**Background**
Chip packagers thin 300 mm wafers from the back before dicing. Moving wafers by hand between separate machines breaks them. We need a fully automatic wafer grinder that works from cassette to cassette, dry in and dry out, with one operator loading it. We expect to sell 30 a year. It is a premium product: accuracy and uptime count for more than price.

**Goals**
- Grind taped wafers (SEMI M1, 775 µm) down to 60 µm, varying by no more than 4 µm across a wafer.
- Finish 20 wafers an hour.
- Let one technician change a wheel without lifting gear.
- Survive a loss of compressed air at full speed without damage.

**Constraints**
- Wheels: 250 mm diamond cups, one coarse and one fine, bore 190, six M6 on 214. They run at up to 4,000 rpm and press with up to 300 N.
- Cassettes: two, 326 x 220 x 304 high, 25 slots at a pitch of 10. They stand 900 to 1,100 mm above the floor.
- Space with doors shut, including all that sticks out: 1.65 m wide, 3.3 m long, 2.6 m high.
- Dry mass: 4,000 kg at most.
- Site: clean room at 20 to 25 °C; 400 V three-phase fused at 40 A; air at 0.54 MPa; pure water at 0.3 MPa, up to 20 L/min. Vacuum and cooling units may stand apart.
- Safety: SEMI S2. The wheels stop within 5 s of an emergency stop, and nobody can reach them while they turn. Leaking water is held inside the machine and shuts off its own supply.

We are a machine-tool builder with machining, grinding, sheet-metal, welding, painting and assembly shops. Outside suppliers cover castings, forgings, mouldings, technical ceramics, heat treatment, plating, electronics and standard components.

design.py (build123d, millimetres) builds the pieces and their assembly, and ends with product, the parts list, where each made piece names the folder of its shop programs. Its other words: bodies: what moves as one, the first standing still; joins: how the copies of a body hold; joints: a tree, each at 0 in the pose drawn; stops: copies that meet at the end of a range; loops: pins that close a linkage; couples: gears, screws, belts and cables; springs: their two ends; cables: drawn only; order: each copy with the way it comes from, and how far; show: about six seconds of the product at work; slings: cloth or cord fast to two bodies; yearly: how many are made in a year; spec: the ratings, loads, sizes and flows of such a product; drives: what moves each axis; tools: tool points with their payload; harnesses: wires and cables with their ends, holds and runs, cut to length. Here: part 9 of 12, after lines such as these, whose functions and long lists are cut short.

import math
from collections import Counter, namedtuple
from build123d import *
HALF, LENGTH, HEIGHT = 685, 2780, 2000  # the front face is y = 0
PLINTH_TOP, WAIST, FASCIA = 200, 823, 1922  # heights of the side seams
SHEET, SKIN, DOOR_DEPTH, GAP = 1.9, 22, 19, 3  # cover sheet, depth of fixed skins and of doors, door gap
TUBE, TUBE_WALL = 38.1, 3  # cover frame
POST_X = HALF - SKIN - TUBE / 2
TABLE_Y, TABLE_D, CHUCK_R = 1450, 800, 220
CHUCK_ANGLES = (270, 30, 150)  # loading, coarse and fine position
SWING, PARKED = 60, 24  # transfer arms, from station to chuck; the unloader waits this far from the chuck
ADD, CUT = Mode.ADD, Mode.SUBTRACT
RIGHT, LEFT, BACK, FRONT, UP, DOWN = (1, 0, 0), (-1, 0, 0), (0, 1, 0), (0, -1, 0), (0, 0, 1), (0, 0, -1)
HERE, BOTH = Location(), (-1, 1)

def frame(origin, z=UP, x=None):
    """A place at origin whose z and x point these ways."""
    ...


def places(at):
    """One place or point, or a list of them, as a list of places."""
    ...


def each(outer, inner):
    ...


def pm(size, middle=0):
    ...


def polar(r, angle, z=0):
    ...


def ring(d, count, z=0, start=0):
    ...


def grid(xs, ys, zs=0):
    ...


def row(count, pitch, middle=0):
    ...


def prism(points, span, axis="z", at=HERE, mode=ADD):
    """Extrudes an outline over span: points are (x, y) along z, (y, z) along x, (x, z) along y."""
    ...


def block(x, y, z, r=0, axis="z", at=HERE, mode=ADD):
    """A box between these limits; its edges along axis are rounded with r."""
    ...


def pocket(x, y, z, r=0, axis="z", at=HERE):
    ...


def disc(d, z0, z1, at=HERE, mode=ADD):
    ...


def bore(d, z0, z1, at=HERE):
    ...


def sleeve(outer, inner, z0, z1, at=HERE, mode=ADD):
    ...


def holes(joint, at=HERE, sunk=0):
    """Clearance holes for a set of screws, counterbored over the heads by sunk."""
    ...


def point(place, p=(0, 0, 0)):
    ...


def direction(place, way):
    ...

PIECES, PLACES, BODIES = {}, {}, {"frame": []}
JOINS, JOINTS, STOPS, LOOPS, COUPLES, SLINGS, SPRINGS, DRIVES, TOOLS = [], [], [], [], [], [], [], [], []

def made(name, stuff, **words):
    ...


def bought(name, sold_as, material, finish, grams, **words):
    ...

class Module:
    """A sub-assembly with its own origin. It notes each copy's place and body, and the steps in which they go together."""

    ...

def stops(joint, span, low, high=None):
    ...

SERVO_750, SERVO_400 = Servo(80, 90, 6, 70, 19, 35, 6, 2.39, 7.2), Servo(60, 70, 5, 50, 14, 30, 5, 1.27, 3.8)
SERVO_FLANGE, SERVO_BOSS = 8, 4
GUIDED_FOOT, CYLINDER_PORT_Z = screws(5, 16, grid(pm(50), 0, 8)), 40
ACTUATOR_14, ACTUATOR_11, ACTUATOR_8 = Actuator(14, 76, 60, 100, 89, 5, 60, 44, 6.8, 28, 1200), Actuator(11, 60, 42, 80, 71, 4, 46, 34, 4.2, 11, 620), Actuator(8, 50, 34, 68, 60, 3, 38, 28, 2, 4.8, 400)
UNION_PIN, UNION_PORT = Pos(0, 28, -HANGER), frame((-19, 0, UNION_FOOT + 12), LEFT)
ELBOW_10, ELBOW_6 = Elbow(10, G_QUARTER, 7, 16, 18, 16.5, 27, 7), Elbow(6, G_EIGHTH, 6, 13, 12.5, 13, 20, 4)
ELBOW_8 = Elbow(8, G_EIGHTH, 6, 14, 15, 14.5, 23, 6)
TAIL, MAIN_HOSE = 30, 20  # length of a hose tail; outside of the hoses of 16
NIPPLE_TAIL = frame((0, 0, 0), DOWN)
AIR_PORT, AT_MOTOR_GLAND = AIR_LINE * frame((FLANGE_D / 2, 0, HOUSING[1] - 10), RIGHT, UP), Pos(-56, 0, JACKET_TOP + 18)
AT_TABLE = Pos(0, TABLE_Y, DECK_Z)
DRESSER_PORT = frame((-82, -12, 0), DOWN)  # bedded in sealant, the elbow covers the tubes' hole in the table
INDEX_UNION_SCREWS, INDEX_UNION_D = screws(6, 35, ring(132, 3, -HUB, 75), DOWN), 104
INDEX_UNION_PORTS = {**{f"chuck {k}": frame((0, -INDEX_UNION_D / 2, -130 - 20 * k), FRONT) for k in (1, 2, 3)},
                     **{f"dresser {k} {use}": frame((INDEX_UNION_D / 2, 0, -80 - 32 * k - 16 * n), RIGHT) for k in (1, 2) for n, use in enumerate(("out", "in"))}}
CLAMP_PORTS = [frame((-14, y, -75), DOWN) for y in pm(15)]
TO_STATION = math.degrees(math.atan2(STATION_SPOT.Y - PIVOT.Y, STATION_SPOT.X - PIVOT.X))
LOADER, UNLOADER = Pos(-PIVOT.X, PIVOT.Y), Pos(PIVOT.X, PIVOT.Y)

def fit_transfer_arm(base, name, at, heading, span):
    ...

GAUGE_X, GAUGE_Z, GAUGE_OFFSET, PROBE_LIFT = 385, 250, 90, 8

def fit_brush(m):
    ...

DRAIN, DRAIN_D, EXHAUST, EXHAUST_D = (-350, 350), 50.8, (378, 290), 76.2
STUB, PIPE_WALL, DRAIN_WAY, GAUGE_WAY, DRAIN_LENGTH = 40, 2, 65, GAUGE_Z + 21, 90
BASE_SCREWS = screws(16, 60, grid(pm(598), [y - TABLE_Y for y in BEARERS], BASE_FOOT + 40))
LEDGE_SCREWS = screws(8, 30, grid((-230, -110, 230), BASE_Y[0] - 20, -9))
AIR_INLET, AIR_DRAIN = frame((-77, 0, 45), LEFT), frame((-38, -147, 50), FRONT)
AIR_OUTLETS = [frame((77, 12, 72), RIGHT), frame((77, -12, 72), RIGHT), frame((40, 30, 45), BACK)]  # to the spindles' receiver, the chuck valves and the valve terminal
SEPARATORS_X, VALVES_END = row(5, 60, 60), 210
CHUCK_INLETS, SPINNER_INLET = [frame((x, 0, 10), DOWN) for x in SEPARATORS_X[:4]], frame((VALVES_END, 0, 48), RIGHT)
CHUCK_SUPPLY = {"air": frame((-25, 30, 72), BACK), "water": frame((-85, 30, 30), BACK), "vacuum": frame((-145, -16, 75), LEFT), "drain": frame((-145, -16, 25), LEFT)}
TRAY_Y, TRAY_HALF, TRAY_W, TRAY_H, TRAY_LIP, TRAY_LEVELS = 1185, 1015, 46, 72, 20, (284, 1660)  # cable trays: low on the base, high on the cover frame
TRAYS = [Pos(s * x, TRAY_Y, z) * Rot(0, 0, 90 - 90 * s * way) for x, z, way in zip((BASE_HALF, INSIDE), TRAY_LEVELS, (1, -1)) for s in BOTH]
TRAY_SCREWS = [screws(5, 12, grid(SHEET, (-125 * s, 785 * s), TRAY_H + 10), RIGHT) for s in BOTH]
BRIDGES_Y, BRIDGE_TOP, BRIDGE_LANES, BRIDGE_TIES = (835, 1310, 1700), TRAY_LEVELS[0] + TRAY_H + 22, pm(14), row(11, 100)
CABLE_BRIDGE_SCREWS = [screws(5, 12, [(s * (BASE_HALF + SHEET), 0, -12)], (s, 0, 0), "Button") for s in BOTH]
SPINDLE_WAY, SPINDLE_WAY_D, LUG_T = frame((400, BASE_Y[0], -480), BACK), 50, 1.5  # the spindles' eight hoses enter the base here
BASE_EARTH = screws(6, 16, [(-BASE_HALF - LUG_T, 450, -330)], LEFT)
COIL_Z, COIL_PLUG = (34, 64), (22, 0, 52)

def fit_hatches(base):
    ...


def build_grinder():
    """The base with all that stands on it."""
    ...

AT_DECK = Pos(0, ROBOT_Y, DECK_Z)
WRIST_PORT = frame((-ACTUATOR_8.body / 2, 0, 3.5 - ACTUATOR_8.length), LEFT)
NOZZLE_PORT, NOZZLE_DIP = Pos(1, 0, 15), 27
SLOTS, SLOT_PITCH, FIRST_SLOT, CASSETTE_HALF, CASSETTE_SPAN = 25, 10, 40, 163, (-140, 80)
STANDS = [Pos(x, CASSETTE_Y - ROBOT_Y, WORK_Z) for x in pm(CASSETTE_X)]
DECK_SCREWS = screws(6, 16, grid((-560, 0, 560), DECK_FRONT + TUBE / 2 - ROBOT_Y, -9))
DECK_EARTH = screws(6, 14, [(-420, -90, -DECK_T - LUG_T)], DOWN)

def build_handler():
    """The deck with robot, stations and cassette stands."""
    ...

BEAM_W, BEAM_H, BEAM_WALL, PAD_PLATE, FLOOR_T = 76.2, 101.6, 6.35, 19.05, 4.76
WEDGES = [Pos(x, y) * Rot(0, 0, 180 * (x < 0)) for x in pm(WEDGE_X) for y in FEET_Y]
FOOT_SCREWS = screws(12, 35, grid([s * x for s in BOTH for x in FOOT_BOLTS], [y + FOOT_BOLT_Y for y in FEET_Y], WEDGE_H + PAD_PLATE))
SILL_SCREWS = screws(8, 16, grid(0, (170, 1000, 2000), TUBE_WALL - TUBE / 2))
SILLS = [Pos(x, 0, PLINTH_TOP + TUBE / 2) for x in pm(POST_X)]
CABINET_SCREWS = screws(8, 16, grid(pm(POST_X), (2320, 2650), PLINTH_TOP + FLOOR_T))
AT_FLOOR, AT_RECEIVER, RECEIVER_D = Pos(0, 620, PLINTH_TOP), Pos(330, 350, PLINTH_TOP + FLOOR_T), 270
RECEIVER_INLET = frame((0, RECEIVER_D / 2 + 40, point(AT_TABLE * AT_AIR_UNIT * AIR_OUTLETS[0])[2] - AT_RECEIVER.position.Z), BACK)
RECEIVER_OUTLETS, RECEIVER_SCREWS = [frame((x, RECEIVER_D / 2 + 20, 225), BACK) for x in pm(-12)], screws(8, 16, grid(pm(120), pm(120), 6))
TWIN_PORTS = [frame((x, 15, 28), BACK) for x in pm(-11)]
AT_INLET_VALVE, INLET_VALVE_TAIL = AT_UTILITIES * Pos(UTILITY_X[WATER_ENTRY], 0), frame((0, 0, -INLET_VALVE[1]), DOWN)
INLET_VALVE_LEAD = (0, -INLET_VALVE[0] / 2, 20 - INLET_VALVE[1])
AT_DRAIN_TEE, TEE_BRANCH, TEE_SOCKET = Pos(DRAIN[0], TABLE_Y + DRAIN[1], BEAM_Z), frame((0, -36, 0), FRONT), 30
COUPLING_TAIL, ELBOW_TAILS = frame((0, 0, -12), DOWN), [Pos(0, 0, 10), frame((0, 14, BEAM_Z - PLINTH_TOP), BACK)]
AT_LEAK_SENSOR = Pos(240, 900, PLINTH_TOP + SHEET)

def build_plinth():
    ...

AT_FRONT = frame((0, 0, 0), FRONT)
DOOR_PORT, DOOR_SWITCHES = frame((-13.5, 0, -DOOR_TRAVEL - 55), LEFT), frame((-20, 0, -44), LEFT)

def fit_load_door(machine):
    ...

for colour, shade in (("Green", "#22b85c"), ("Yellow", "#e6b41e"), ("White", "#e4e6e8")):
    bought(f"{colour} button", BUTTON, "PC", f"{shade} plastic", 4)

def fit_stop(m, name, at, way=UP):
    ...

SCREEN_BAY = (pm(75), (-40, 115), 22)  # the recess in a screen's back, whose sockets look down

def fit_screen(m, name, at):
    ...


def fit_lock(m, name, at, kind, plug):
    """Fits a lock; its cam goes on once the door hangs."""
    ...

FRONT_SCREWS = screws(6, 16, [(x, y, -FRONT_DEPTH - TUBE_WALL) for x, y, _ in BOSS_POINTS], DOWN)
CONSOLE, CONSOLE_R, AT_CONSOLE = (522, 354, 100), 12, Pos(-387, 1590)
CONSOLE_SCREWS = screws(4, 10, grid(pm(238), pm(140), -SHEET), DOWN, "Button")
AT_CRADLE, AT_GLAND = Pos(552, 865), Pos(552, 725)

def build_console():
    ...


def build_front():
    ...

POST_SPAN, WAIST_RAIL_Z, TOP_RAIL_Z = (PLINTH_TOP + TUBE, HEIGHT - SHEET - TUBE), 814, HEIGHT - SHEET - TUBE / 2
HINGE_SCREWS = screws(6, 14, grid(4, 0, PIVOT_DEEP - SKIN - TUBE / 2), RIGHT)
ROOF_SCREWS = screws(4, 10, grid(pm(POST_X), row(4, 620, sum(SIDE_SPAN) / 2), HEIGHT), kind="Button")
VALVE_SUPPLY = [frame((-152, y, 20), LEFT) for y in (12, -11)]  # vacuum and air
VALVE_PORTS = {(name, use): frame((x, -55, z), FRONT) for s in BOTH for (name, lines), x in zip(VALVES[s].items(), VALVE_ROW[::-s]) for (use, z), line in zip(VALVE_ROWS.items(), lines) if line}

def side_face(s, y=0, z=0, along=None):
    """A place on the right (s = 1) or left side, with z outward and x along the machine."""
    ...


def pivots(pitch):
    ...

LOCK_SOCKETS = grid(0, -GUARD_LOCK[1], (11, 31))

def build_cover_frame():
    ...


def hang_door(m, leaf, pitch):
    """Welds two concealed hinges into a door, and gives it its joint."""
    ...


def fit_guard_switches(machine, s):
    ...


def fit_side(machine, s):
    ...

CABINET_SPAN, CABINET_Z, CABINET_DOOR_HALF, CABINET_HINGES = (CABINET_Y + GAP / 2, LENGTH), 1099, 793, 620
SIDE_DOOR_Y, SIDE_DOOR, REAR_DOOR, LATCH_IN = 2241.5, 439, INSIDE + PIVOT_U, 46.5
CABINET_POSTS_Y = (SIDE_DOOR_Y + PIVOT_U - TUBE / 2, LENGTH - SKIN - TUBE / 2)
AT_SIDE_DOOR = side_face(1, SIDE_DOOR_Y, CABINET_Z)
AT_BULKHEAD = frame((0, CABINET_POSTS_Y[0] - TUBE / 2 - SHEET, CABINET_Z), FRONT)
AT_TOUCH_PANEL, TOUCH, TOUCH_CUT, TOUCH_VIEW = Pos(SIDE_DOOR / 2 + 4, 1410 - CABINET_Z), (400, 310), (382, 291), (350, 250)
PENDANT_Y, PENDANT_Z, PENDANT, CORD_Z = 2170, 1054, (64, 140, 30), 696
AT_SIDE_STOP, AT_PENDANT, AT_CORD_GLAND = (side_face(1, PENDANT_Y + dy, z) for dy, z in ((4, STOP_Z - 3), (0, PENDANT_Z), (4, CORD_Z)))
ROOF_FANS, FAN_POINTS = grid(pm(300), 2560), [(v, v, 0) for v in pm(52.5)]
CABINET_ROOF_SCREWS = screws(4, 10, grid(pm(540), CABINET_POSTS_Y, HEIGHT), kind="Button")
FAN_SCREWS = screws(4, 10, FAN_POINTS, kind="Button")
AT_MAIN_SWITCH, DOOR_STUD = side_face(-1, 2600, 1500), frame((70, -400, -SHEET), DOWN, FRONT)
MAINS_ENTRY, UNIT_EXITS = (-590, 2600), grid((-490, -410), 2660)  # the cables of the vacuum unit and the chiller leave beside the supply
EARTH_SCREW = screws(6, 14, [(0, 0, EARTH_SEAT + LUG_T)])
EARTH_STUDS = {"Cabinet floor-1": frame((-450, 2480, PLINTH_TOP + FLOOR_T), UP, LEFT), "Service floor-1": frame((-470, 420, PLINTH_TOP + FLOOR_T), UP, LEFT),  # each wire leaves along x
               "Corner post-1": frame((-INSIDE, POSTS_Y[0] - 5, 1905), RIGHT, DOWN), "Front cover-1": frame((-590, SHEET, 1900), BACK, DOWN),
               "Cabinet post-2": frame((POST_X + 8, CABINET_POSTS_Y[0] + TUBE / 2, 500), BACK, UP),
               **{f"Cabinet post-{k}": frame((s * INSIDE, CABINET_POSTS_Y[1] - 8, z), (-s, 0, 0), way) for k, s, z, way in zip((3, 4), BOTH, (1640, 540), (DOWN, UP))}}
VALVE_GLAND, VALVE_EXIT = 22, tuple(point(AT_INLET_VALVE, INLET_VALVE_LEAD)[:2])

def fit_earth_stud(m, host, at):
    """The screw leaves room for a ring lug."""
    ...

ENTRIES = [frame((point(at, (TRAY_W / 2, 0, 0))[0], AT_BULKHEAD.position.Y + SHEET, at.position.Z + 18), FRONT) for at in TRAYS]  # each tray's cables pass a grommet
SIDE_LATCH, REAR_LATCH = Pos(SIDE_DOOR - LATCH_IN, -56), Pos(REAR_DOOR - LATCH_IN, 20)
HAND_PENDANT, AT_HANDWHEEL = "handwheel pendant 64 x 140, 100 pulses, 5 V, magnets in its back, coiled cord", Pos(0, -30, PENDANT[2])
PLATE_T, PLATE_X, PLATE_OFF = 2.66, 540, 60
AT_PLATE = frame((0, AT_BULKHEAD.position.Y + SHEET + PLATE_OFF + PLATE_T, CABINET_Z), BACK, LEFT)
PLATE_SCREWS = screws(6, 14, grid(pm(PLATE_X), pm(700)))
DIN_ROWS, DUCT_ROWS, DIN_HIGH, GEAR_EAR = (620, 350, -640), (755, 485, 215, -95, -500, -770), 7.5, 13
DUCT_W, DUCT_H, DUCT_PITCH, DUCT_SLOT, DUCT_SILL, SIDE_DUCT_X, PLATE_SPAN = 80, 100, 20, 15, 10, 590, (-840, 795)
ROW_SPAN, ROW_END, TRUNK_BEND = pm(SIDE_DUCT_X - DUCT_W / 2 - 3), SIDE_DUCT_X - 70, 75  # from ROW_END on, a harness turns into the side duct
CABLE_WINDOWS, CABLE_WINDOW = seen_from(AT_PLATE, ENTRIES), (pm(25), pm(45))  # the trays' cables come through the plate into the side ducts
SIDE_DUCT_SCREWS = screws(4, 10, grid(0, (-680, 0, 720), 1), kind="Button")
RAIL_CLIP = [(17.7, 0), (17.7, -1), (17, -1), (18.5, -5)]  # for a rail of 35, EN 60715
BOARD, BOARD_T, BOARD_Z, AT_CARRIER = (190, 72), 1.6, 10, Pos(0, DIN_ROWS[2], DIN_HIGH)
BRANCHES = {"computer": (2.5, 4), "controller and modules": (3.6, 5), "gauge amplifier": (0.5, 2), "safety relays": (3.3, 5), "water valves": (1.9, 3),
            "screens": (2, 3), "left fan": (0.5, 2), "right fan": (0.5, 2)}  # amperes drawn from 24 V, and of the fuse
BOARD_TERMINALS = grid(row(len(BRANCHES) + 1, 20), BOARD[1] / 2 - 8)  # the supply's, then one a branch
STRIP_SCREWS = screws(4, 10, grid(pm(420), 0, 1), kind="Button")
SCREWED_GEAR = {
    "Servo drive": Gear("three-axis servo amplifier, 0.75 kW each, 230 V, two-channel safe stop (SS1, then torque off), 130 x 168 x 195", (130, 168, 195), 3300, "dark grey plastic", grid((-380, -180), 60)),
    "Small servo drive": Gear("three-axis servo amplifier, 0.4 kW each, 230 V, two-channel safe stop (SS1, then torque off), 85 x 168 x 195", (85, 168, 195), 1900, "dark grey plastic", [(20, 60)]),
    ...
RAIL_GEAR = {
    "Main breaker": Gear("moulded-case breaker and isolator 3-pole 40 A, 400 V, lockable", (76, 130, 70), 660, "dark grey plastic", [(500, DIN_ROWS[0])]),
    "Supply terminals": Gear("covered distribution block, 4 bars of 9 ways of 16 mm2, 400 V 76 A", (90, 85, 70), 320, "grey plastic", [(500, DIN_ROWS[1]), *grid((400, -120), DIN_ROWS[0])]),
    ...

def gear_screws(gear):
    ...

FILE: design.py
def duct(span, axis):
    """A slotted duct."""
    half = DUCT_W / 2
    side = [(half, 0), (half, DUCT_H), (half - 2, DUCT_H), (half - 2, 1)]
    gaps = [v for v in row(81, DUCT_PITCH) if span[0] + DUCT_SLOT < v < span[1] - DUCT_SLOT]
    prism(side + [(-u, z) for u, z in side[::-1]], span, axis)
    pocket(pm(DUCT_SLOT / 2), pm(DUCT_W), (DUCT_SILL, DUCT_H), at=each(Rot(0, 0, 90 * (axis == "y")), grid(gaps, 0)))


bought("Wiring duct", "slotted wiring duct 80 x 100, 1094 long", "PVC", "grey plastic", 520)
def make_wiring_duct():
    with BuildPart() as p:
        duct(ROW_SPAN, "x")
        holes(STRIP_SCREWS)
    return p.part


bought("Side duct", "slotted wiring duct 80 x 100, 1635 long", "PVC", "grey plastic", 680)  # its walls are broken out at each row, and its floor before the trays
def make_side_duct():
    with BuildPart() as p:
        duct(PLATE_SPAN, "y")
        pocket(pm(DUCT_W), pm(DUCT_W / 2 + 10), (DUCT_SILL, DUCT_H), at=grid(0, DUCT_ROWS))
        pocket(pm(DUCT_W / 2 - 3), CABLE_WINDOW[1], (0, 1), at=grid(0, [at.position.Y for at in CABLE_WINDOWS[::2]]))
        holes(SIDE_DUCT_SCREWS)
    return p.part


made("Fuse board", ("FR4", "green plastic"))  # shares out 24 V: each branch has a fuse and a lamp
def make_fuse_board():
    with BuildPart() as p:
        block(pm(BOARD[0] / 2), pm(BOARD[1] / 2), (0, BOARD_T))
    return p.part


bought("Board carrier", "snap-on rail carrier for a circuit board 72 x 190", "PVC", "green plastic", 95)
def make_board_carrier():
    edge, top = BOARD[1] / 2 + 0.2, BOARD_Z + BOARD_T + 0.1
    foot = [*RAIL_CLIP, (22, -5), (22, 0), (edge + 1.6, 0), (edge + 1.6, top + 2)]
    side = [*foot, (edge + 0.4, top + 2), (edge - 0.8, top + 0.3), (edge - 0.8, top), (edge, top), (edge, 3), (edge - 1.5, 3), (edge - 1.5, BOARD_Z), (edge - 3.5, BOARD_Z), (edge - 3.5, 3)]
    with BuildPart() as p:
        prism(side + [(-y, z) for y, z in side[::-1]], pm(BOARD[0] / 2 + 0.2), "x")
        block(pm(1), pm(edge - 1.5), (0, top), at=grid(pm(BOARD[0] / 2 + 1.2), 0))  # end plates
    return p.part

def build_controls():
    m = Module("controls", AT_PLATE)
    m.put("Mounting plate")
    rails = dict(zip(DIN_ROWS, m.put("Mounting rail", grid(0, DIN_ROWS))))
    m.put("Wiring duct", grid(0, DUCT_ROWS))
    m.screw(STRIP_SCREWS, grid(0, DIN_ROWS + DUCT_ROWS))
    m.put("Side duct", grid(pm(SIDE_DUCT_X), 0))
    m.screw(SIDE_DUCT_SCREWS, grid(pm(SIDE_DUCT_X), 0))
    for name, gear in SCREWED_GEAR.items():
        m.put(name, gear.points)
        m.screw(gear_screws(gear), gear.points)
    for name, gear in RAIL_GEAR.items():
        for x, y, *_ in gear.points:
            m.put(name, (x, y, DIN_HIGH), snap=rails[y])
    m.put("Fuse board", AT_CARRIER * Pos(0, 0, BOARD_Z), snap=m.put("Board carrier", AT_CARRIER, snap=rails[DIN_ROWS[2]]))
    return m


def build_cabinet():
    m = Module("cabinet")
    floor = m.put("Cabinet floor", (0, 0, PLINTH_TOP))
    posts = m.put("Cabinet post", grid(pm(POST_X), CABINET_POSTS_Y[0]) + [Pos(s * POST_X, CABINET_POSTS_Y[1]) * Rot(0, 0, 90 * s) for s in BOTH], weld=floor)
    bulkhead = m.put("Bulkhead", AT_BULKHEAD, FRONT, weld=[floor, *posts[:2]])
    m.put("Plate channel", each(AT_PLATE, grid(pm(PLATE_X), 0)), BACK, weld=bulkhead)
    bars = [m.put("Cabinet top bar", (0, y, TOP_RAIL_Z), weld=pair) for y, pair in zip(CABINET_POSTS_Y, (posts[:2], posts[2:]))]
    for piece, at, way, middle in (("Cabinet back", frame((0, LENGTH, 0), BACK, LEFT), BACK, 0), ("Cabinet right side", side_face(1), RIGHT, SIDE_DOOR_Y + SIDE_DOOR)):
        wall = Module(piece.lower(), at)
        skin = wall.put(piece)
        strip = wall.put("Door stop strip", (middle, 0), DOWN, weld=skin)
        m.take(wall, way)
        JOINS.extend([[skin, floor, "weld"], [strip, bars[1], "weld"] if way == BACK else [skin, bulkhead, "weld"]])
    m.put("Cabinet left side", side_face(-1), LEFT, weld=[floor, bulkhead])
    m.put("Hose grommet", ENTRIES, FRONT, 20)
    m.take(build_controls(), [(0, 20, 0), (0, 0, 1700)])
    m.screw(PLATE_SCREWS, AT_PLATE)
    fit_stop(m, "side stop", AT_SIDE_STOP, RIGHT)
    m.put("Cord gland", AT_CORD_GLAND, RIGHT)
    m.put("Panel nut", AT_CORD_GLAND, LEFT)
    switch = m.unit(AT_MAIN_SWITCH, [("Main switch front", None), ("Main switch knob", "main switch")], LEFT)
    m.put("Main switch contacts", AT_MAIN_SWITCH, RIGHT)
    m.joint("main switch", "hinge", AT_MAIN_SWITCH, (0, 90), holds_by=switch)
    return m


def build_cabinet_roof():
    m = Module("cabinet top", Pos(0, 0, HEIGHT))
    m.put("Cabinet roof")
    m.put("Cabinet fan", each((0, 0, -SHEET), ROOF_FANS), DOWN)
    m.screw(FAN_SCREWS, ROOF_FANS)
    return m


def fit_cabinet_doors(machine):
    doors = [("cabinet", "Cabinet side door", AT_SIDE_DOOR, SIDE_LATCH, RIGHT, 2)]
    doors += [(f"{hand} back", "Cabinet rear door", frame((s * REAR_DOOR, LENGTH, CABINET_Z), BACK, (-s, 0, 0)), REAR_LATCH, BACK, 1) for s, hand in zip(BOTH, ("left", "right"))]
    for name, piece, at, latch, way, strip in doors:
        m = Module(f"{name} door leaf", at, f"{name} door")
        leaf = m.put(piece)
        stops(m.body, (0, 90), (leaf, f"Door stop strip-{strip}"), hang_door(m, leaf, CABINET_HINGES))
        JOINTS[-1]["after"] = {f"{name} latch": 90}
        fit_earth_stud(m, leaf, DOOR_STUD)
        fit_lock(m, f"{name} latch", latch, "Latch", "Latch handle")
        if name == "cabinet":
            fit_screen(m, "Touch panel", AT_TOUCH_PANEL)
        machine.take(m, way)
        from_above = [tuple(Vector(way) * -50), (0, 0, 1600)]
        machine.screw(HINGE_SCREWS, each(at, pivots(CABINET_HINGES)), then=[(0, 150, 0)] * (way == RIGHT) + from_above)
        machine.put("Latch cam", at * latch, from_above, body=f"{name} latch")
    magnet = machine.put("Pendant magnet", AT_PENDANT, RIGHT, magnet="Cabinet right side-1")
    parts = machine.unit(AT_PENDANT, [("Pendant", None), ("Handwheel", "handwheel", AT_HANDWHEEL), ("Pendant plate", None), ("Coiled cord", None)], RIGHT)
    JOINS.extend([parts[0], other, "glue"] for other in (magnet, parts[2]))
    machine.joint("handwheel", "hinge", AT_PENDANT * AT_HANDWHEEL, holds_by=parts[:2])


# ============================================================ the machine
def build_machine():
    m = Module("machine")
    m.take(build_plinth())
    m.put("Levelling wedge", WEDGES, DOWN)
    m.screw(FOOT_SCREWS, then=[(0, 0, 120)])
    grinder = build_grinder()
    m.take(grinder, UP, 900)
    m.screw(BASE_SCREWS, AT_TABLE, singly=True)
    m.put("Air receiver", AT_RECEIVER)
    m.screw(RECEIVER_SCREWS, AT_RECEIVER)
    m.put("Leak sensor", AT_LEAK_SENSOR, travel=50, glue="Belly plate-1")
    m.take(build_handler(), UP, 1800)
    m.screw(DECK_SCREWS, AT_DECK)
    m.screw(LEDGE_SCREWS, AT_TABLE)
    grinder.steps = m.steps  # what reaches over the deck goes onto the base now
    fit_brush(grinder)
    fit_transfer_arm(grinder, "loader", LOADER, 180 - TO_STATION, (0, SWING))
    fit_transfer_arm(grinder, "unloader", UNLOADER, TO_STATION, (-SWING, 0))
    fit_hatches(grinder)
    cassettes = [m.put("Cassette", AT_DECK * at, rests=f"Cassette stand-{k}") for k, at in enumerate(STANDS, 1)]
    m.put("Wafer", AT_DECK * STANDS[0] * Pos(0, 0, FIRST_SLOT + SLOTS // 2 * SLOT_PITCH), BACK, 240, rests=cassettes[0])
    m.take(build_cover_frame(), UP, 1800)
    m.screw(SILL_SCREWS, SILLS, then=[(0, 0, TUBE)])
    m.put("Cable tray", TRAYS[:2], BACK, 2 * TRAY_HALF)
    for at, joint in zip(TRAYS, TRAY_SCREWS):
        m.screw(joint, at, singly=True)
    bridges = grid(0, BRIDGES_Y, BRIDGE_TOP)
    m.put("Cable bridge", bridges, [(0, 0, 30), (1400, 0, 0)])
    for joint in CABLE_BRIDGE_SCREWS:
        m.screw(joint, bridges)
    m.take(build_cabinet(), BACK, 700)
    m.screw(CABINET_SCREWS)
    m.put("Motor gland", each((0, 0, PLINTH_TOP + FLOOR_T), UNIT_EXITS))
    m.put("Mains gland", (*MAINS_ENTRY, PLINTH_TOP + FLOOR_T))
    fit_load_door(m)
    m.take(build_front(), FRONT)
    for seat in FRONT_SCREWS.seats:
        x, _, z = point(AT_FRONT * seat)
        m.screw(FRONT_SCREWS._replace(seats=[seat]), AT_FRONT, then=[(0, 70, 0), (math.copysign(60, -x), 0, 0), (0, 0, 200)] if z > WAIST else [(0, 190, 0)])
    m.put("Scanner", AT_FRONT * AT_CRADLE, snap="Scanner cradle-1")
    m.put("Cord gland", (*VALVE_EXIT, PLINTH_TOP + FLOOR_T))
    for s in BOTH:
        fit_guard_switches(m, s)  # the harnesses are laid next, while the machine is open on all sides
    m.take(build_console(), FRONT)
    m.screw(CONSOLE_SCREWS, AT_FRONT * AT_CONSOLE, then=[(0, 20, 0), (70, 0, 0), (0, 150, 0), (0, 0, 600)], singly=True)
    for s in BOTH:
        fit_side(m, s)
    fit_cabinet_doors(m)
    m.take(build_cabinet_roof())
    m.screw(CABINET_ROOF_SCREWS)
    roof = Module("roof", Pos(0, 0, HEIGHT))
    roof.put("Exhaust stub", (EXHAUST[0], TABLE_Y + EXHAUST[1], -STUB / 2), weld=roof.put("Roof"))
    m.take(roof)
    m.screw(ROOF_SCREWS)
    return m


MACHINE = build_machine()


# ============================================================ wiring: sockets, wires and harnesses
# A port lies on its unit's face, with z the way the line leaves and x along its row of pins. Its mouth stands proud of that face.
Port = namedtuple("Port", "by at poles proud pitch", defaults=(1, 0, 5))
ROUND_PLUGS = {"M8": (8, 8, 30), "M12": (12, 10, 40), "M12 power": (12, 10, 46), "M17": (17, 11, 52), "M23": (23, 13, 64)}  # the socket's thread and height, the plug's length
FLAT_PLUGS = {"RJ45": (12, 0, 8, 13, 22), "USB-A": (13, 0, 6, 12, 24), "USB-B": (9, 0, 8, 9, 24), "HDMI": (15, 0, 6, 9, 30), "D-sub": (7, 1.3, 9, 6, 34), "Micro-Fit": (1, 3, 5, 6, 8),
              "JST PA": (2, 2, 5.4, 4.5, 3.5), "JST GH": (1.5, 1.25, 4.3, 3, 3.5),
              "pluggable 3.81": (1, 3.81, 8, 6, 10), "pluggable 5.08": (1, 5.08, 9, 8, 10)}  # the socket's length, more for each pole, its width and depth, the plug's length
WIRE_ENDS = {"ferrule": 5, "ring": 11, "spade": 12}
WIRE_D = {0.5: 1.72, 0.75: 2.33, 1.5: 2.99, 2.5: 3.66, 4: 4.2, 6: 4.78, 10: 6.11}
LOOSE_LENGTH = 120  # a longer bundle is tied together
WIDE_MOUTHS = {8: 0.8, 10: 1.8, 20: 2.8}  # a wide fitting is located so far toward its rim; the hose stands on its axis
PORTS, HARNESSES = {}, []

Cable = namedtuple("Cable", "kind d bend cores")  # bend: least inner radius in diameters; cores: use, colour and amperes, in the order of the pins
PHASE_COLOURS = ("brown", "black", "grey")
DIN_COLOURS = ("white", "brown", "green", "yellow", "grey", "pink", "blue", "red")  # DIN 47100, as on an M12 plug of 8 pins


def signals(uses, amps=0.05, colours=DIN_COLOURS, size=""):
    return [(use, f"{colour} {size}".strip(), amps) for use, colour in zip(uses.split(), colours)]


def phases(amps):
    return signals("U V W", amps, PHASE_COLOURS)


def sensor_cable(uses, amps=0.05, size=0.25, d=4.5, kind="PUR cable"):
    """Cores to IEC 60947-5-2: supply on pins 1 and 3."""
    return Cable(f"{len(uses.split())}x{size} {kind}", d, 3, signals(uses, amps, ("brown", "white", "blue", "black", "grey")))


def servo_cable(amps, brake=False):
    """Power, the encoder's screened pair and the brake's in one jacket."""
    return Cable("4x0.75+4x0.25 screened orange servo cable 600 V", 9, 5,
                 [*phases(amps), ("PE", "green-yellow", 0), *signals("DSL+ DSL-", 0.15, ("white", "blue"), "0.25 mm2"), *signals("BRAKE+ BRAKE-" * brake, 0.4, ("red", "violet"), "0.25 mm2")])


def hose(d, colour):
    return Cable(f"{colour} {'PFA' if colour == 'white' and d < 20 else 'PU'} hose {d}x{ {3: 2, 4: 2.5, 6: 4, 8: 6, 10: 7, 20: 16}[d]}", d, 3, [])


AIR, WATER, VACUUM, COOLANT, WASTE = "blue", "white", "black", "green", "grey"
PROTECTIVE = ("PE", "green-yellow", 0)
SPINDLE_CABLE = Cable("4x2.5+2x0.5 screened orange chain cable 600 V", 11, 5, [*phases(12), PROTECTIVE, *signals("PTC1 PTC2", 0.01, ("white", "blue"), "0.5 mm2")])
SCALE_CABLE = Cable("8x0.14 screened twisted-pair chain cable", 4.5, 5, signals("0V 5V DATA+ DATA- 0V-SENSE CLOCK- CLOCK+ 5V-SENSE"))
ENCODER = signals("5V 0V DATA+ DATA-", 0.05, ("red", "blue", "green", "yellow"), "0.14 mm2")
ACTUATOR_CABLE = Cable("3x0.5+4x0.14 screened orange servo cable", 5, 5, phases(2) + ENCODER)
ROBOT_LEADS = Cable("3x0.34 PTFE robot cable", 3, 3, phases(2)), Cable("4x0.14 twisted-pair PTFE robot cable", 2.7, 3, ENCODER)
GAUGE_CABLE = Cable("8x0.14 screened PUR cable", 4.5, 5, signals("A-FEED+ A-FEED- A-OUT+ A-OUT- B-FEED+ B-FEED- B-OUT+ B-OUT-", 0.01))
SENSOR_CABLE, REED_CABLE = sensor_cable("24V NC 0V NO"), sensor_cable("24V IN 0V OUT", 0.02, 0.14, 3, "robot cable")
BUTTON_CABLE, VALVE_CABLE = sensor_cable("24V LED 0V NO"), sensor_cable("24V FLOW 0V COIL", 0.25)
BUS_CABLE, USB_CABLE, VIDEO_CABLE = Cable("green Cat6", 5.5, 4, []), Cable("USB cable", 5, 4, []), Cable("HDMI cable", 6, 4, [])
SCANNER_CABLE = Cable("4x0.34 twisted-pair PUR cable", 5, 3, signals("5V D- D+ 0V", 0.3, ("red", "white", "green", "black")))
HANDWHEEL_CABLE = Cable("12x0.14 twisted-pair PUR cable", 5, 3, signals("0V 5V A+ A- B+ B- AXIS1 AXIS2 AXIS4 STEP1 STEP2 COMMON", colours=(*DIN_COLOURS, "black", "violet", "grey-pink", "red-blue")))
BARS = {f"Supply terminals-{k}": nets.split() for k, nets in enumerate(("PE PE PE N0", "3L1 3L2 3L3 N", "6L1 6L2 6L3"), 1)}
SHARED_NETS = {"PE", "N", "GND", *[f"OUT{k + 1}" for k in range(len(BRANCHES))]}


def supply_cable(plus, amps, minus="GND"):
    return Cable("2x0.75 PUR flex cable", 5.5, 3, signals(f"{plus} {minus}", amps, ("brown", "blue")))


def socket(by, poles, at):
    return Port(by, at, poles, ROUND_PLUGS[by][1] if by in ROUND_PLUGS else 0)


def fitting(at, proud=9):
    return Port("fitting", at, 1, proud)


def lead(at, poles=4):
    return Port("lead", at, poles, 0, 0.5)


def sockets(piece):
    """Gives a bought unit its sockets and terminals."""
    for port in PORTS[piece].values():
        if port.by in ROUND_PLUGS:
            disc(ROUND_PLUGS[port.by][0], -2, port.proud, port.at)
            sleeve(ROUND_PLUGS[port.by][0] - 2, ROUND_PLUGS[port.by][0] - 4, 1, port.proud, port.at, mode=CUT)
        elif port.by in FLAT_PLUGS:
            long, more, wide, deep, _ = FLAT_PLUGS[port.by]
            pocket(pm((long + more * port.poles) / 2), pm(wide / 2), (-deep, 0), at=port.at)
        elif port.by == "ferrule":
            bore(min(7, 0.7 * port.pitch), -6, 0, each(port.at, grid(row(port.poles, port.pitch), 0)))


def place_of(copy):
    piece, number = copy.rsplit("-", 1)
    return PLACES[piece][int(number) - 1]


def spot(copy, at):
    """A point of a copy, given in its piece's coordinates."""
    return Vector(point(place_of(copy), at))


def listed(v, digits=2):
    return [round(c, digits) for c in v]


def straights(corners, radius):
    """What the bends leave of each leg: its start, its way and its length."""
    legs = [b - a for a, b in zip(corners, corners[1:])]
    taken = [0, *[radius * math.tan(math.radians(a.get_angle(b) / 2)) for a, b in zip(legs, legs[1:])], 0]
    return [(at + leg.normalized() * a, leg.normalized(), leg.length - a - b) for at, leg, a, b in zip(corners, legs, taken, taken[1:])]


MOUNT_H = 16
bought("Tie mount", "stand-off cable tie mount 40 x 20 x 16 for ties to 4.8, bonded with structural acrylic", "PA6", "white plastic", 3)
def make_tie_mount():  # the bundle lies along x
    with BuildPart() as p:
        block(pm(20), pm(10), (0, 2), 2)
        block(pm(5), pm(4), (2, MOUNT_H))
        pocket(pm(3), pm(4), (MOUNT_H - 4, MOUNT_H - 1.6))
    return p.part


def step_of(copy, steps):
    """The list of steps that puts a copy, and its place in it."""
    for k, step in enumerate(steps):
        found = (steps, k) if copy in step.get("put", ()) else step_of(copy, step.get("steps", ()))
        if found:
            return found


def add_to(host, fit, coated=False):
    """Fits something to a copy as soon as that is in place, or once it is welded up and coated."""
    m = Module(host, body=next(body for body, members in BODIES.items() if host in members))
    steps, k = step_of(host, MACHINE.steps)
    welded = {copy for copy, _, how in JOINS if how == "weld" and coated}
    k = max([k, *[n for n, step in enumerate(steps) if welded.intersection(step.get("put", ()))]])
    m.steps.append(steps[k])
    fitted = fit(m)
    steps[k:k + 1] = m.steps
    return fitted


# An end or a hold. A bundle that is tied to a face lies half its diameter above the seat, along up.
Node = namedtuple("Node", "at way words up port", defaults=(None, None))
Stretch = namedtuple("Stretch", "a points b words lines")


def across(lines):
    sizes = sorted(d for d, _ in lines)
    return max(1.2 * math.hypot(*sizes), sum(sizes[-2:])) if len(sizes) > 1 else sum(sizes)


class Harness:
    """A tree of runs between ends and holds, and the wires, cables and hoses that find their way through it."""

    def __init__(self, name, after):
        self.name, self.after, self.nodes, self.runs, self.lanes, self.pins = name, after, {}, [], {}, {}
        self.wires, self.cables, self.links = [], [], []
        HARNESSES.append(self)

    def end(self, copy, use=None, **words):
        """The plug, terminal or fitting on a port of a copy."""
        ports = PORTS[copy.rsplit("-", 1)[0]]
        name, port = f"{copy} {use}" if use else copy, ports[use or next(iter(ports))]
        at = place_of(copy) * port.at * Pos(0, 0, port.proud)
        plug = (ROUND_PLUGS | FLAT_PLUGS).get(port.by)
        if port.by == "board":
            words = {"board": copy, "ref": use, "out": direction(at, UP)}
        else:
            words = {"on": copy, "by": f"{port.by} {port.poles}" if plug and port.poles and "USB" not in port.by else port.by, "at": point(at), "out": direction(at, UP), "row": direction(at, RIGHT),
                     **({"keyed": f"sleeve marked {name}"} if plug else {"pitch": port.pitch}), **words}
        if port.by.startswith("pluggable"):
            words |= {"fitted_in_place": True, "keyed": "coding pins"}
        self.nodes.setdefault(name, Node(Vector(point(at, (0, 0, plug[-1] if plug else WIRE_ENDS.get(port.by.split()[0], 0)))), Vector(direction(at, UP)), words, port=port))
        return name

    def hold(self, at, along, up=None, **words):
        """A tie, a gland or, without words, a breakout."""
        at = Vector(at)
        name = next((name for name, node in self.nodes.items() if not node.port and (node.at - at).length < 1), f"{next(iter(words), 'fork')}{len(self.nodes) + 1}")
        self.nodes.setdefault(name, Node(at, Vector(along).normalized(), words, up and Vector(up)))
        return name

    def tie(self, copy, at, up, along):
        return self.hold(at, along, up, tie=copy)

    def clip(self, host, at, up, along, then=()):
        """A tie on a bonded mount; then lists the moves that lead from its place into the open."""
        way = [tuple(Vector(up) * (MOUNT_H + 2)), *then]
        mount = add_to(host, lambda m: m.put("Tie mount", frame(tuple(at), tuple(up), tuple(along)), way, glue=host), coated=True)
        return self.tie(mount, Vector(at) + Vector(up) * MOUNT_H, up, along)

    def earth(self, host):
        """A lug on a stud of its own."""
        return self.end(add_to(host, lambda m: fit_earth_stud(m, host, EARTH_STUDS[host])))

    def free_end(self, name, by, at, out, **words):
        """An end that sits on no piece."""
        behind = Vector(at) + Vector(out) * ROUND_PLUGS.get(by.split()[0], (0,))[-1]
        self.nodes[name] = Node(behind, Vector(out), {"by": by, "at": listed(at), "along" if by == "strip" else "out": listed(out), **words}, port=Port(by, None))
        return name

    def beside(self, name, x=0, y=0, z=0):
        return self.nodes[name].at + Vector(x, y, z)

    def ahead(self, name, by):
        return self.nodes[name].at + self.nodes[name].way * by

    def run(self, *way, **words):
        """Runs from node to node, led through the points between them; gives the last node."""
        stations = [k for k, item in enumerate(way) if isinstance(item, str)]
        for i, k in zip(stations, stations[1:]):
            if not any({run.a, run.b} == {way[i], way[k]} for run in self.runs):
                self.runs.append(Stretch(way[i], [Vector(p) for p in way[i + 1:k]], way[k], words, []))
        return way[-1]

    def lane(self, name, node, **words):
        """Notes a node in a straight tray, duct or row of ties, along which runs join each node to the next."""
        self.lanes.setdefault(name, (set(), words))[0].add(node)
        return node

    def pin(self, end, net):
        """The next free pin; two wires of a looped net share one, in a twin ferrule, except on terminal blocks."""
        taken = self.pins.setdefault(end, [])
        bars = [k for k, bar in enumerate(BARS.get(self.nodes[end].words.get("on"), ()), 1) if bar == net]
        if net not in taken or "erminal" in end:
            taken.append(net)
        return bars[taken.count(net) - 1] if bars else len(taken) - taken[::-1].index(net)

    def wire(self, a, b, nets, size, amps, colour="dark blue"):
        for net in nets.split():
            self.wires.append([net, f"{a}.{self.pin(a, net)}", f"{b}.{self.pin(b, net)}", f"{size} mm2 " + {"PE": "green-yellow", "N": "light blue 600 V", "N0": "light blue 600 V"}.get(net, colour), amps * (net != "PE")])
            self.links.append((a, b, (WIRE_D[size], 2)))

    def cable(self, kind, a, b, tag="", pins=None):
        """A cable or hose; pins names those at b, if they don't follow in order."""
        nets = [use if use in SHARED_NETS or not tag else f"{tag}:{use}" for use, _, _ in kind.cores]
        cores = [[net, str(self.pin(a, net)), str(pins[k] if pins else self.pin(b, net)), *core[1:]] for k, (net, core) in enumerate(zip(nets, kind.cores))]
        self.cables.append({"kind": kind.kind, "d": kind.d, "from": a, "to": b, **({"cores": cores} if cores else {})})
        self.links.append((a, b, (kind.d, kind.bend)))
        for words in (self.nodes[a].words, self.nodes[b].words):
            if words.get("by") == "fitting" and kind.d in WIDE_MOUTHS:
                words |= {"at": listed(Vector(words["at"]) + Vector(words["row"]) * WIDE_MOUTHS[kind.d]), "pins": {"1": words["at"]}}

    def at_node(self, name):
        return [run for run in self.runs if name in (run.a, run.b)]

    def path(self, a, b, came=None):
        for run in self.at_node(a):
            if run is not came:
                other = run.b if run.a == a else run.a
                rest = [] if other == b else self.path(other, b, run)
                if rest is not None:
                    return [run, *rest]

    def gather(self):
        """Leads each line through the tree, drops what stays empty, and joins two runs where nothing branches off."""
        for nodes, words in self.lanes.values():
            self.run(*sorted(nodes, key=lambda name: sum(self.nodes[name].at)), **words)
        for a, b, line in self.links:
            for run in self.path(a, b):
                run.lines.append(line)
        self.runs = [run for run in self.runs if run.lines]
        for name, node in list(self.nodes.items()):
            runs = self.at_node(name)
            if len(runs) == 2 and not node.words:
                (a, before), (b, after) = ((run.a, run.points) if run.b == name else (run.b, run.points[::-1]) for run in runs)
                self.runs = [run for run in self.runs if name not in (run.a, run.b)] + [Stretch(a, before + after[::-1], b, runs[0].words | runs[1].words, runs[0].lines)]
            if not self.at_node(name):
                del self.nodes[name]
            elif node.up:
                self.nodes[name] = node._replace(at=node.at + node.up * (max(across(run.lines) for run in runs) / 2))

    def curve(self, run):
        """The line that a run takes between its holds."""
        a, b = self.nodes[run.a], self.nodes[run.b]
        points = [a.at, *run.points, b.at]
        tangents = []
        for node, leg in ((a, points[1] - a.at), (b, points[-2] - b.at)):
            way = node.way * (1 if node.port else math.copysign(1, node.way.dot(leg)))
            tangents.append(way / math.cos(math.radians(min(90, way.get_angle(leg)) / 2)) ** 2)  # as on an arc
        return Edge.make_spline(points, [tangents[0], -tangents[1]], scale=False)

    def written(self, run):
        words = dict(run.words)
        run.points[:] = [at for at in run.points if (at - self.nodes[run.b].at).length > 1]
        if words.pop("ducted", False):
            corners = [self.nodes[run.a].at, *run.points, self.nodes[run.b].at]
            words = (in_duct(corners) if run.points or (corners[1] - corners[0]).length > 400 else {}) or ({"dressed": True} if all(bend == 2 for _, bend in run.lines) else {})
            if run.points and not words:
                legs = straights(corners, max(d * (bend + 1) for d, bend in run.lines))
                run.points[:] = [at + way * along for at, way, length in legs if length > 20 for along in (10, length - 10)[:1 + (length > 40)]]
        slack, length = words.pop("slack", 0), self.curve(run).length
        if len(run.lines) > 1 and length > LOOSE_LENGTH and "in" not in words:
            words.setdefault("cover", "ties")
        cut = 0 if "in" in words or "dressed" in words else round(length + slack, 1)
        return {"via": [run.a, cut, *map(listed, run.points), run.b], **{word: value for word, value in words.items() if value}}

    def product(self):
        self.gather()
        return {"name": self.name, "after": self.after, "ends": {name: node.words for name, node in self.nodes.items() if node.port},
                "holds": {name: {**node.words, "at": listed(node.at), "along": listed(node.way, 4)} for name, node in self.nodes.items() if not node.port},
                "runs": [self.written(run) for run in self.runs], "wires": self.wires, "cables": self.cables}


class Pigtail(Harness):
    """The lead that a unit comes with. It is threaded, gets a plug, and meets its cable beside a tie, so that the unit can be changed on its own."""

    def __init__(self, trunk, copy, name, after=None):
        super().__init__(f"{name} lead", after or trunk.after)
        self.trunk, self.unit, self.tag = trunk, self.end(copy, "lead"), name.upper().replace(" ", "")

    def couple(self, kind, by, source, tie, way):
        """Gives the trunk's half of the plug pair."""
        node, by, way = self.nodes[tie], f"{by} {min(n for n in (4, 5, 6, 8, 12) if n >= len(kind.cores))}", Vector(way)
        at = node.at + node.up * (kind.d / 2) + way * (ROUND_PLUGS[by.split()[0]][-1] + 25)
        own = self.free_end("plug", by, at, -way, mates=f"{self.trunk.name}.{self.name}", fitted_in_place=True)
        other = self.trunk.free_end(self.name, by, at, way, mates=f"{self.name}.plug", keyed=f"sleeve marked {self.name}")
        self.cable(kind, self.unit, self.run(tie, own), self.tag)
        self.trunk.feed(kind, source, other, self.tag)
        return other


# ------------------------------------------------------------ ports of the units in the machine
def elbow_port(s):
    return fitting(frame((s.reach, 0, s.axis), RIGHT), 0)


def cylinder_ports(face):
    at = [frame((x, 18 * face, CYLINDER_PORT_Z), (0, face, 0)) for x in row(3, 16)]
    return {"out": fitting(at[0]), "switches": socket("M8", 4, at[1]), "in": fitting(at[2])}


def earth_port(screw, way):
    return Port(f"ring M{screw.d}", screw.seats[0] * frame((0, 0, -LUG_T), way, UP))


def side_sockets(s):
    """A robot actuator's two sockets look into the link's slot."""
    return {use: socket(by, poles, frame((-s.body / 2, y, 9.5 - s.length), LEFT, UP)) for use, by, poles, y in (("motor", "JST PA", 3, -2.5), ("encoder", "JST GH", 4, 3))}


CYLINDER_LINES = {"out": hose(4, AIR), "switches": REED_CABLE, "in": hose(4, AIR)}
COIL_SOCKET = socket("M8", 4, frame(COIL_PLUG, RIGHT))
SERVOS = {"Brake": (SERVO_750, 150), "Chuck": (SERVO_750, 112), "Lift": (SERVO_400, 136), "Station": (SERVO_400, 100)}
PORTS |= {f"{name} servo case": {"socket": socket("M17", 8, frame((0, s.square / 2 + SERVO_BOSS, -length / 2), BACK))} for name, (s, length) in SERVOS.items()}
PORTS |= {f"{name} cylinder": cylinder_ports(face) for name, face in (("Jaw", -1), ("Shield", 1), ("Cleaner", -1), ("Pad", -1))}
PORTS |= {
    "Dresser cylinder": {use: lead(at) if use == "switches" else fitting(at, 0) for use, at in zip(CYLINDER_LINES, each(DRESSER_PORT, ring(6, 3)))},
    "Spindle stator": {"lead": lead(Pos(AT_MOTOR_GLAND.position.X, 0, 488), 6)},
    "Hose elbow": {"tube": elbow_port(ELBOW_10)}, "Tube elbow": {"tube": elbow_port(ELBOW_6)}, "Overflow elbow": {"tube": elbow_port(ELBOW_8)}, "Hose connector": {"tube": fitting(HERE, 21)},
    "Limit sensor": {"socket": socket("M12", 4, frame((0, 0, -40), DOWN))},
    "Scale reader": {"lead": lead(frame((-28, 23, 9), LEFT), 8)},
    "Angle union body": {"tube": fitting(UNION_PORT)},
    "Index union body": {**{use: fitting(at) for use, at in INDEX_UNION_PORTS.items()}, "switches": socket("M12", 8, frame((INDEX_UNION_D / 2, 0, -185), RIGHT)),
                         **{f"motor {k}": socket("M17", 8, frame((0, INDEX_UNION_D / 2, -90 - 35 * k), BACK)) for k in (1, 2, 3)}},
    "Index union rotor": {**{f"motor {k}": lead(Pos(polar(17, a + 60)), 6) for k, a in enumerate(CHUCK_ANGLES, 1)}, **{f"chuck {k}": fitting(Pos(polar(8, a)), 0) for k, a in enumerate(CHUCK_ANGLES, 1)},
                          **{f"dresser {k} {use}": Port("solder", at, 4, 0, 1.5) if use == "switches" else fitting(at, 0)
                             for k, a in enumerate(CHUCK_ANGLES[1:], 1) for use, at in zip(CYLINDER_LINES, places([polar(20, b) for b in row(3, 14, a)]))}},
    "Clamp caliper": {"air": fitting(CLAMP_PORTS[0]), "switch": socket("M8", 4, CLAMP_PORTS[1])},

    "Large actuator case": {"lead": lead(frame((0, 10.5, -ACTUATOR_14.length), DOWN), 7)},
    "Elbow actuator case": side_sockets(ACTUATOR_11), "Wrist actuator case": {**side_sockets(ACTUATOR_8), "vacuum": fitting(WRIST_PORT, 0)},
    "Gauge head": {"lead": lead(frame((22, 0, GAUGE_WAY - GAUGE_Z), RIGHT), 8), "air": fitting(Pos(-16, 0, 42), 0)},
    "Brush motor case": {"lead": lead(frame((0, 0, -80), DOWN), 2)},
    "Air unit": {"switch": socket("M12", 4, Pos(38, 0, 85)), "inlet": fitting(AIR_INLET, TAIL), "drain": fitting(AIR_DRAIN), **dict(zip(("receiver", "chucks", "terminal"), map(fitting, AIR_OUTLETS)))},
    "Chuck valves": {**{use: fitting(at) for use, at in CHUCK_SUPPLY.items()}, "spinner": fitting(SPINNER_INLET), **{f"inlet {k}": fitting(at, 10) for k, at in enumerate(CHUCK_INLETS, 1)},
                     **{use: socket("M12", 4, frame((VALVES_END, y, 76), RIGHT)) for use, y in zip(("power", "bus"), pm(18))}},
    "Large water valve": {"tube": elbow_port(ELBOW_10), "coil": COIL_SOCKET}, "Small water valve": {"tube": elbow_port(ELBOW_6), "coil": COIL_SOCKET},
    "Notch sensor": {"lead": lead(frame((0, 0, -20), DOWN))},
    "Spray nozzle": {"tube": fitting(NOZZLE_PORT, 0)},
    "Cassette sensor": {"socket": socket("M12", 4, frame((0, 0, -55), DOWN))},
    "Water inlet valve": {"lead": lead(frame(INLET_VALVE_LEAD, FRONT), 5), "hose": fitting(INLET_VALVE_TAIL, TAIL)},
    "Utility coupling": {"hose": fitting(COUPLING_TAIL, TAIL)}, "Drain tee": {"hose": fitting(TEE_BRANCH, TAIL)}, "Hose nipple": {"hose": fitting(NIPPLE_TAIL, TAIL)},
    "Floor stem": {"below": fitting(ELBOW_TAILS[1], TAIL)}, "Floor elbow": {"below": fitting(ELBOW_TAILS[1], TAIL), "above": fitting(ELBOW_TAILS[0], TAIL)},
    "Grommet": {"tube": fitting(Pos(0, 0, -3), 0)},
    "Twin outlet": dict(zip("AB", map(fitting, TWIN_PORTS))),
    "Air receiver": {"inlet": fitting(RECEIVER_INLET), **dict(zip("AB", map(fitting, RECEIVER_OUTLETS)))},
    "Leak sensor": {"lead": lead(Pos(0, 0, 14))},
    "Door cylinder": {"switches": socket("M8", 4, DOOR_SWITCHES)}, "Door check valve": {"air": elbow_port(ELBOW_6), "pilot": fitting(HERE, 38)},
    "Button body": {"terminals": Port("ferrule", frame((0, 0, -47), DOWN), 4, 0, 4)}, "Stop button body": {"terminals": Port("ferrule", frame((0, 0, -47), DOWN), 4, 0, 4)},
    "Monitor": {use: socket(by, poles, frame((x, SCREEN_BAY[1][1], -42), FRONT)) for x, (use, by, poles) in zip(row(3, 35), (("power", "pluggable 5.08", 2), ("video", "HDMI", 0), ("touch", "USB-B", 0)))},
    "Touch panel": {use: socket(by, poles, frame((x, SCREEN_BAY[1][1], -35), FRONT)) for x, (use, by, poles) in zip(row(2, 35), (("power", "pluggable 5.08", 2), ("network", "RJ45", 0)))},
    "Pressure meter": {"socket": socket("pluggable 3.81", 4, frame((0, -15, -60), DOWN))},
    "Tower base": {"terminals": Port("ferrule", frame((0, 0, -14), DOWN), 5, 0, 3.5)},
    "Scanner": {"lead": lead(frame((0, -14, 182), (0, -0.5, 1)))},
    "Coiled cord": {"lead": lead(frame((4, CORD_Z - PENDANT_Z, 5), DOWN), 12)},
    "Fan filter unit": {"socket": socket("M12 power", 3, frame((500, 287.5, -75), BACK))},
    "Lamp tube": {"socket": socket("M12", 4, frame((-270, 0, 32), LEFT))},
    "Valve terminal": {**dict(zip(("vacuum", "air"), map(fitting, VALVE_SUPPLY))), **{use: socket("M12", 4, frame((-152, y, 46), LEFT)) for use, y in zip(("safety", "power", "bus"), row(3, 32))},
                       **{f"{valve} {use}": socket("M8", 4, at) if use == "switches" else fitting(at) for (valve, use), at in VALVE_PORTS.items()}},
    "Door interlock": {use: socket("M12", 8, frame(at, FRONT)) for use, at in zip(("chain", "panel"), LOCK_SOCKETS)},
    "Panel interlock": {"socket": socket("M12", 8, frame((0, 0, -TUBE - 6), DOWN))},
    "Main switch contacts": {use: Port("ferrule", frame((0, 35 * s, -45), (0, s, 0)), 3, 0, 16) for s, use in zip(BOTH, ("in", "out"))},
    "Cabinet fan": {"socket": socket("Micro-Fit", 2, frame((40, -60, -24), FRONT))},
    "Earth stud": {"lug": earth_port(EARTH_SCREW, RIGHT)},
    "Base": {"earth": earth_port(BASE_EARTH, BACK)},
    "Deck": {"earth": earth_port(DECK_EARTH, LEFT)},
    "Fuse board": {f"J{k or 9}": Port("board", frame((x, y + 6, 6), BACK), 2) for k, (x, y, _) in enumerate(BOARD_TERMINALS)}}


# ============================================================ wiring of the cabinet
# Supplies
#   400 V 3-phase, 25 A at work (17 kVA) and 38 A at most, 5 x 10, from the works through the cabinet floor to the main switch; on in 10 mm2 to main breaker (40 A), line filter and supply terminals 2.
#   Behind the feeder breaker (32 A), two safety contactors and supply terminals 3: spindle inverters 400 V, 2 x 12 A, 10 mm2; through breaker 4 (10 A), servo amplifiers 230 V, one a phase, 2.5 mm2.
#   Ahead of the contactors, in 1.5 mm2: vacuum unit 400 V 3.4 A (pump breaker), chiller 230 V 4 A (breaker 1), both through glands in the floor; fan filter unit 230 V 0.6 A (2); power supplies 230 V 2 x 2.5 A (3).
#   24 V 14.8 A from power supply 1 to the fuse board (J9), and out of J1 to J8: computer; controller, modules and valve units; gauge amplifier; safety circuit and brakes; water valves; screens; two fans.
#   24 V 12 A from power supply 2, 4 mm2, through the two handler contactors and the branch breaker: 10 A at most to each actuator driver, 2 A to the brush.
#   Neutral and earth, 10 mm2, land on supply terminals 1. Earth goes to cabinet, filter, inverters and terminal row 1, and in 6 mm2 to base, deck, plinth, cover frame and front cover; each cabinet door has a strap.
# Loads, with their drive or input and their cable
#   2 spindle motors with thermistors: spindle inverters, 4 x 2.5 + 2 x 0.5, screened. Each brakes into its resistor when air, water or mains fail.
#   2 feed and 1 index servo: amplifier 1; 3 chuck servos, through the slip ring: amplifier 2, which brakes into the third resistor; lift, aligner and spinner servos: the small amplifier;
#     each one screened cable 4 x 0.75 + 4 x 0.25 with an M17 plug. 2 linear scales, 8 x 0.14, and 4 limit sensors, 4 x 0.25: the feeds' amplifier.
#   5 actuators of robot and transfer arms: actuator drivers, 3 x 0.5 + 4 x 0.14; from the robot's plugs under the deck on, two thin torsion leads each. Brush motor: branch breaker, 2 x 0.75.
#   2 gauges: gauge amplifier, 8 x 0.14, and an air tube each. Valve terminal and chuck valves: the controller's bus, and 24 V from terminal row 2.
#   Each guided cylinder: two tubes of 4 and its switches' lead, 4 x 0.14, to the valve terminal; the index clamp one tube of 6 and a lead.
#   6 water valves, the inlet valve, and cassette, notch, leak and pressure sensors: module 1, 4 or 5 x 0.25. Buttons, meter, tower, lamp and handwheel: module 2. Each channel is short-circuit-proof.
#     The inlet valve shuts, and the chiller's pump stops, if the leak sensor is wet or water flows while all six valves are shut.
#   2 stop buttons in series, two channels: safety relay 1, 4 x 0.5. At once it opens the safe-stop inputs of both inverters, and trips relay 2, which opens those of the amplifiers. Each drive brakes and takes its own torque off:
#     feeds and table stand in 0.3 s, with their brakes and the clamp on; the chucks in 1.3 s; the spindles in 3 s. Both safety contactors drop after 4 s.
#   4 guard locks, each with its panel's switch, in series on terminal row 2, 8 x 0.5: safety relay 3, which trips relay 1. The locks stay shut without current.
#     Their solenoids are fed through both standstill monitors, which read the voltage of the spindle motors at the inverters' outputs, and through the dropped contactors.
#   The load door's two switches: safety relay 2, 4 x 0.25. While the door is open it holds all three amplifiers in safe stop (feeds, table, chucks, lift, aligner, and the spinner, braked in 0.5 s),
#     drops the handler contactors (robot, arms, brush) and exhausts the valve terminal's zone for jaws, dressers, clamp, pads, shield and cleaner; the last three stay on their rod locks, and the vacuum stays on.
#     The door sinks only once those axes stand, and rises only with both cassettes on their sensors. The table turns only with both dressers down.
#   The three relays and the monitors report to module 2. Monitor (HDMI, USB), scanner (USB) and touch panel (Ethernet): computer.
TOP, BOTTOM, FACE = 1, -1, 0
CLAMPS, SMALL, LARGE = "ferrule", "pluggable 3.81", "pluggable 5.08"
MAINS_LEVEL, CONTROL_LEVEL, LOW_LEVEL, HIGH_LEVEL = 24, 40, 60, 82  # the harnesses lie in layers in the ducts, so far from the plate
PANEL_LANE, FIELD_LANE, TRUNK_LEVELS = 10, -20, {-1: (46, 74), 1: (62, 76)}  # single wires lie above a duct's middle, the machine's cables below
STUB_LEAD, FIELD_LEAD, BREAKOUTS = 40, 100, 120  # a branch joins its harness so far along the duct; the pitch of the breakouts in the plate's own looms
PANEL_WIRED, ALL_IN_PLACE = "Fuse board-1", "Door interlock-4"  # the plate is wired on the bench; the machine before its doors, panels and roofs go on


def through(poles, pitch):
    return {"in": (CLAMPS, poles, TOP, 0, MAINS_LEVEL, pitch), "out": (CLAMPS, poles, BOTTOM, 0, MAINS_LEVEL, pitch)}


def bus(side, x, level=CONTROL_LEVEL):
    return {"bus in": ("RJ45", 0, side, x, level), "bus out": ("RJ45", 0, side, x + DUCT_PITCH, level)}


def numbered(use, by, poles, side, xs, level, *pitch):
    return {f"{use} {k}": (by, poles, side, x, level, *pitch) for k, x in enumerate(xs, 1)}


# Kind, poles, side, place along the unit, distance from the plate, and the pitch of clamps. Each lies before a slot of the duct.
GEAR_PORTS = {
    "Main breaker": {**through(3, 20), "in": (CLAMPS, 3, TOP, 0, 55, 20)},
    "Supply terminals": {**numbered("face", CLAMPS, 4, FACE, pm(20), 0, 9), **numbered("out", CLAMPS, 4, TOP, pm(20), MAINS_LEVEL, 9), **numbered("tap", CLAMPS, 4, TOP, pm(20), 42, 9),
                         **numbered("in", CLAMPS, 4, BOTTOM, pm(20), MAINS_LEVEL, 9), **numbered("down", CLAMPS, 4, BOTTOM, pm(20), 42, 9)},
    "Line filter": {**through(4, 12), "earth": (CLAMPS, 1, TOP, 20, 42, 9)},
    "Feeder breaker": through(3, 18), "Circuit breaker": through(3, 18), "Pump breaker": through(3, 14),
    "Contactor": {**through(3, 16), "coil": (CLAMPS, 6, BOTTOM, 0, 46, 7)},
    "Handler contactor": {"in": (CLAMPS, 1, TOP, 0, MAINS_LEVEL, 9), "out": (CLAMPS, 1, BOTTOM, 0, MAINS_LEVEL, 9), "coil": (CLAMPS, 4, TOP, 0, 46, 7)},
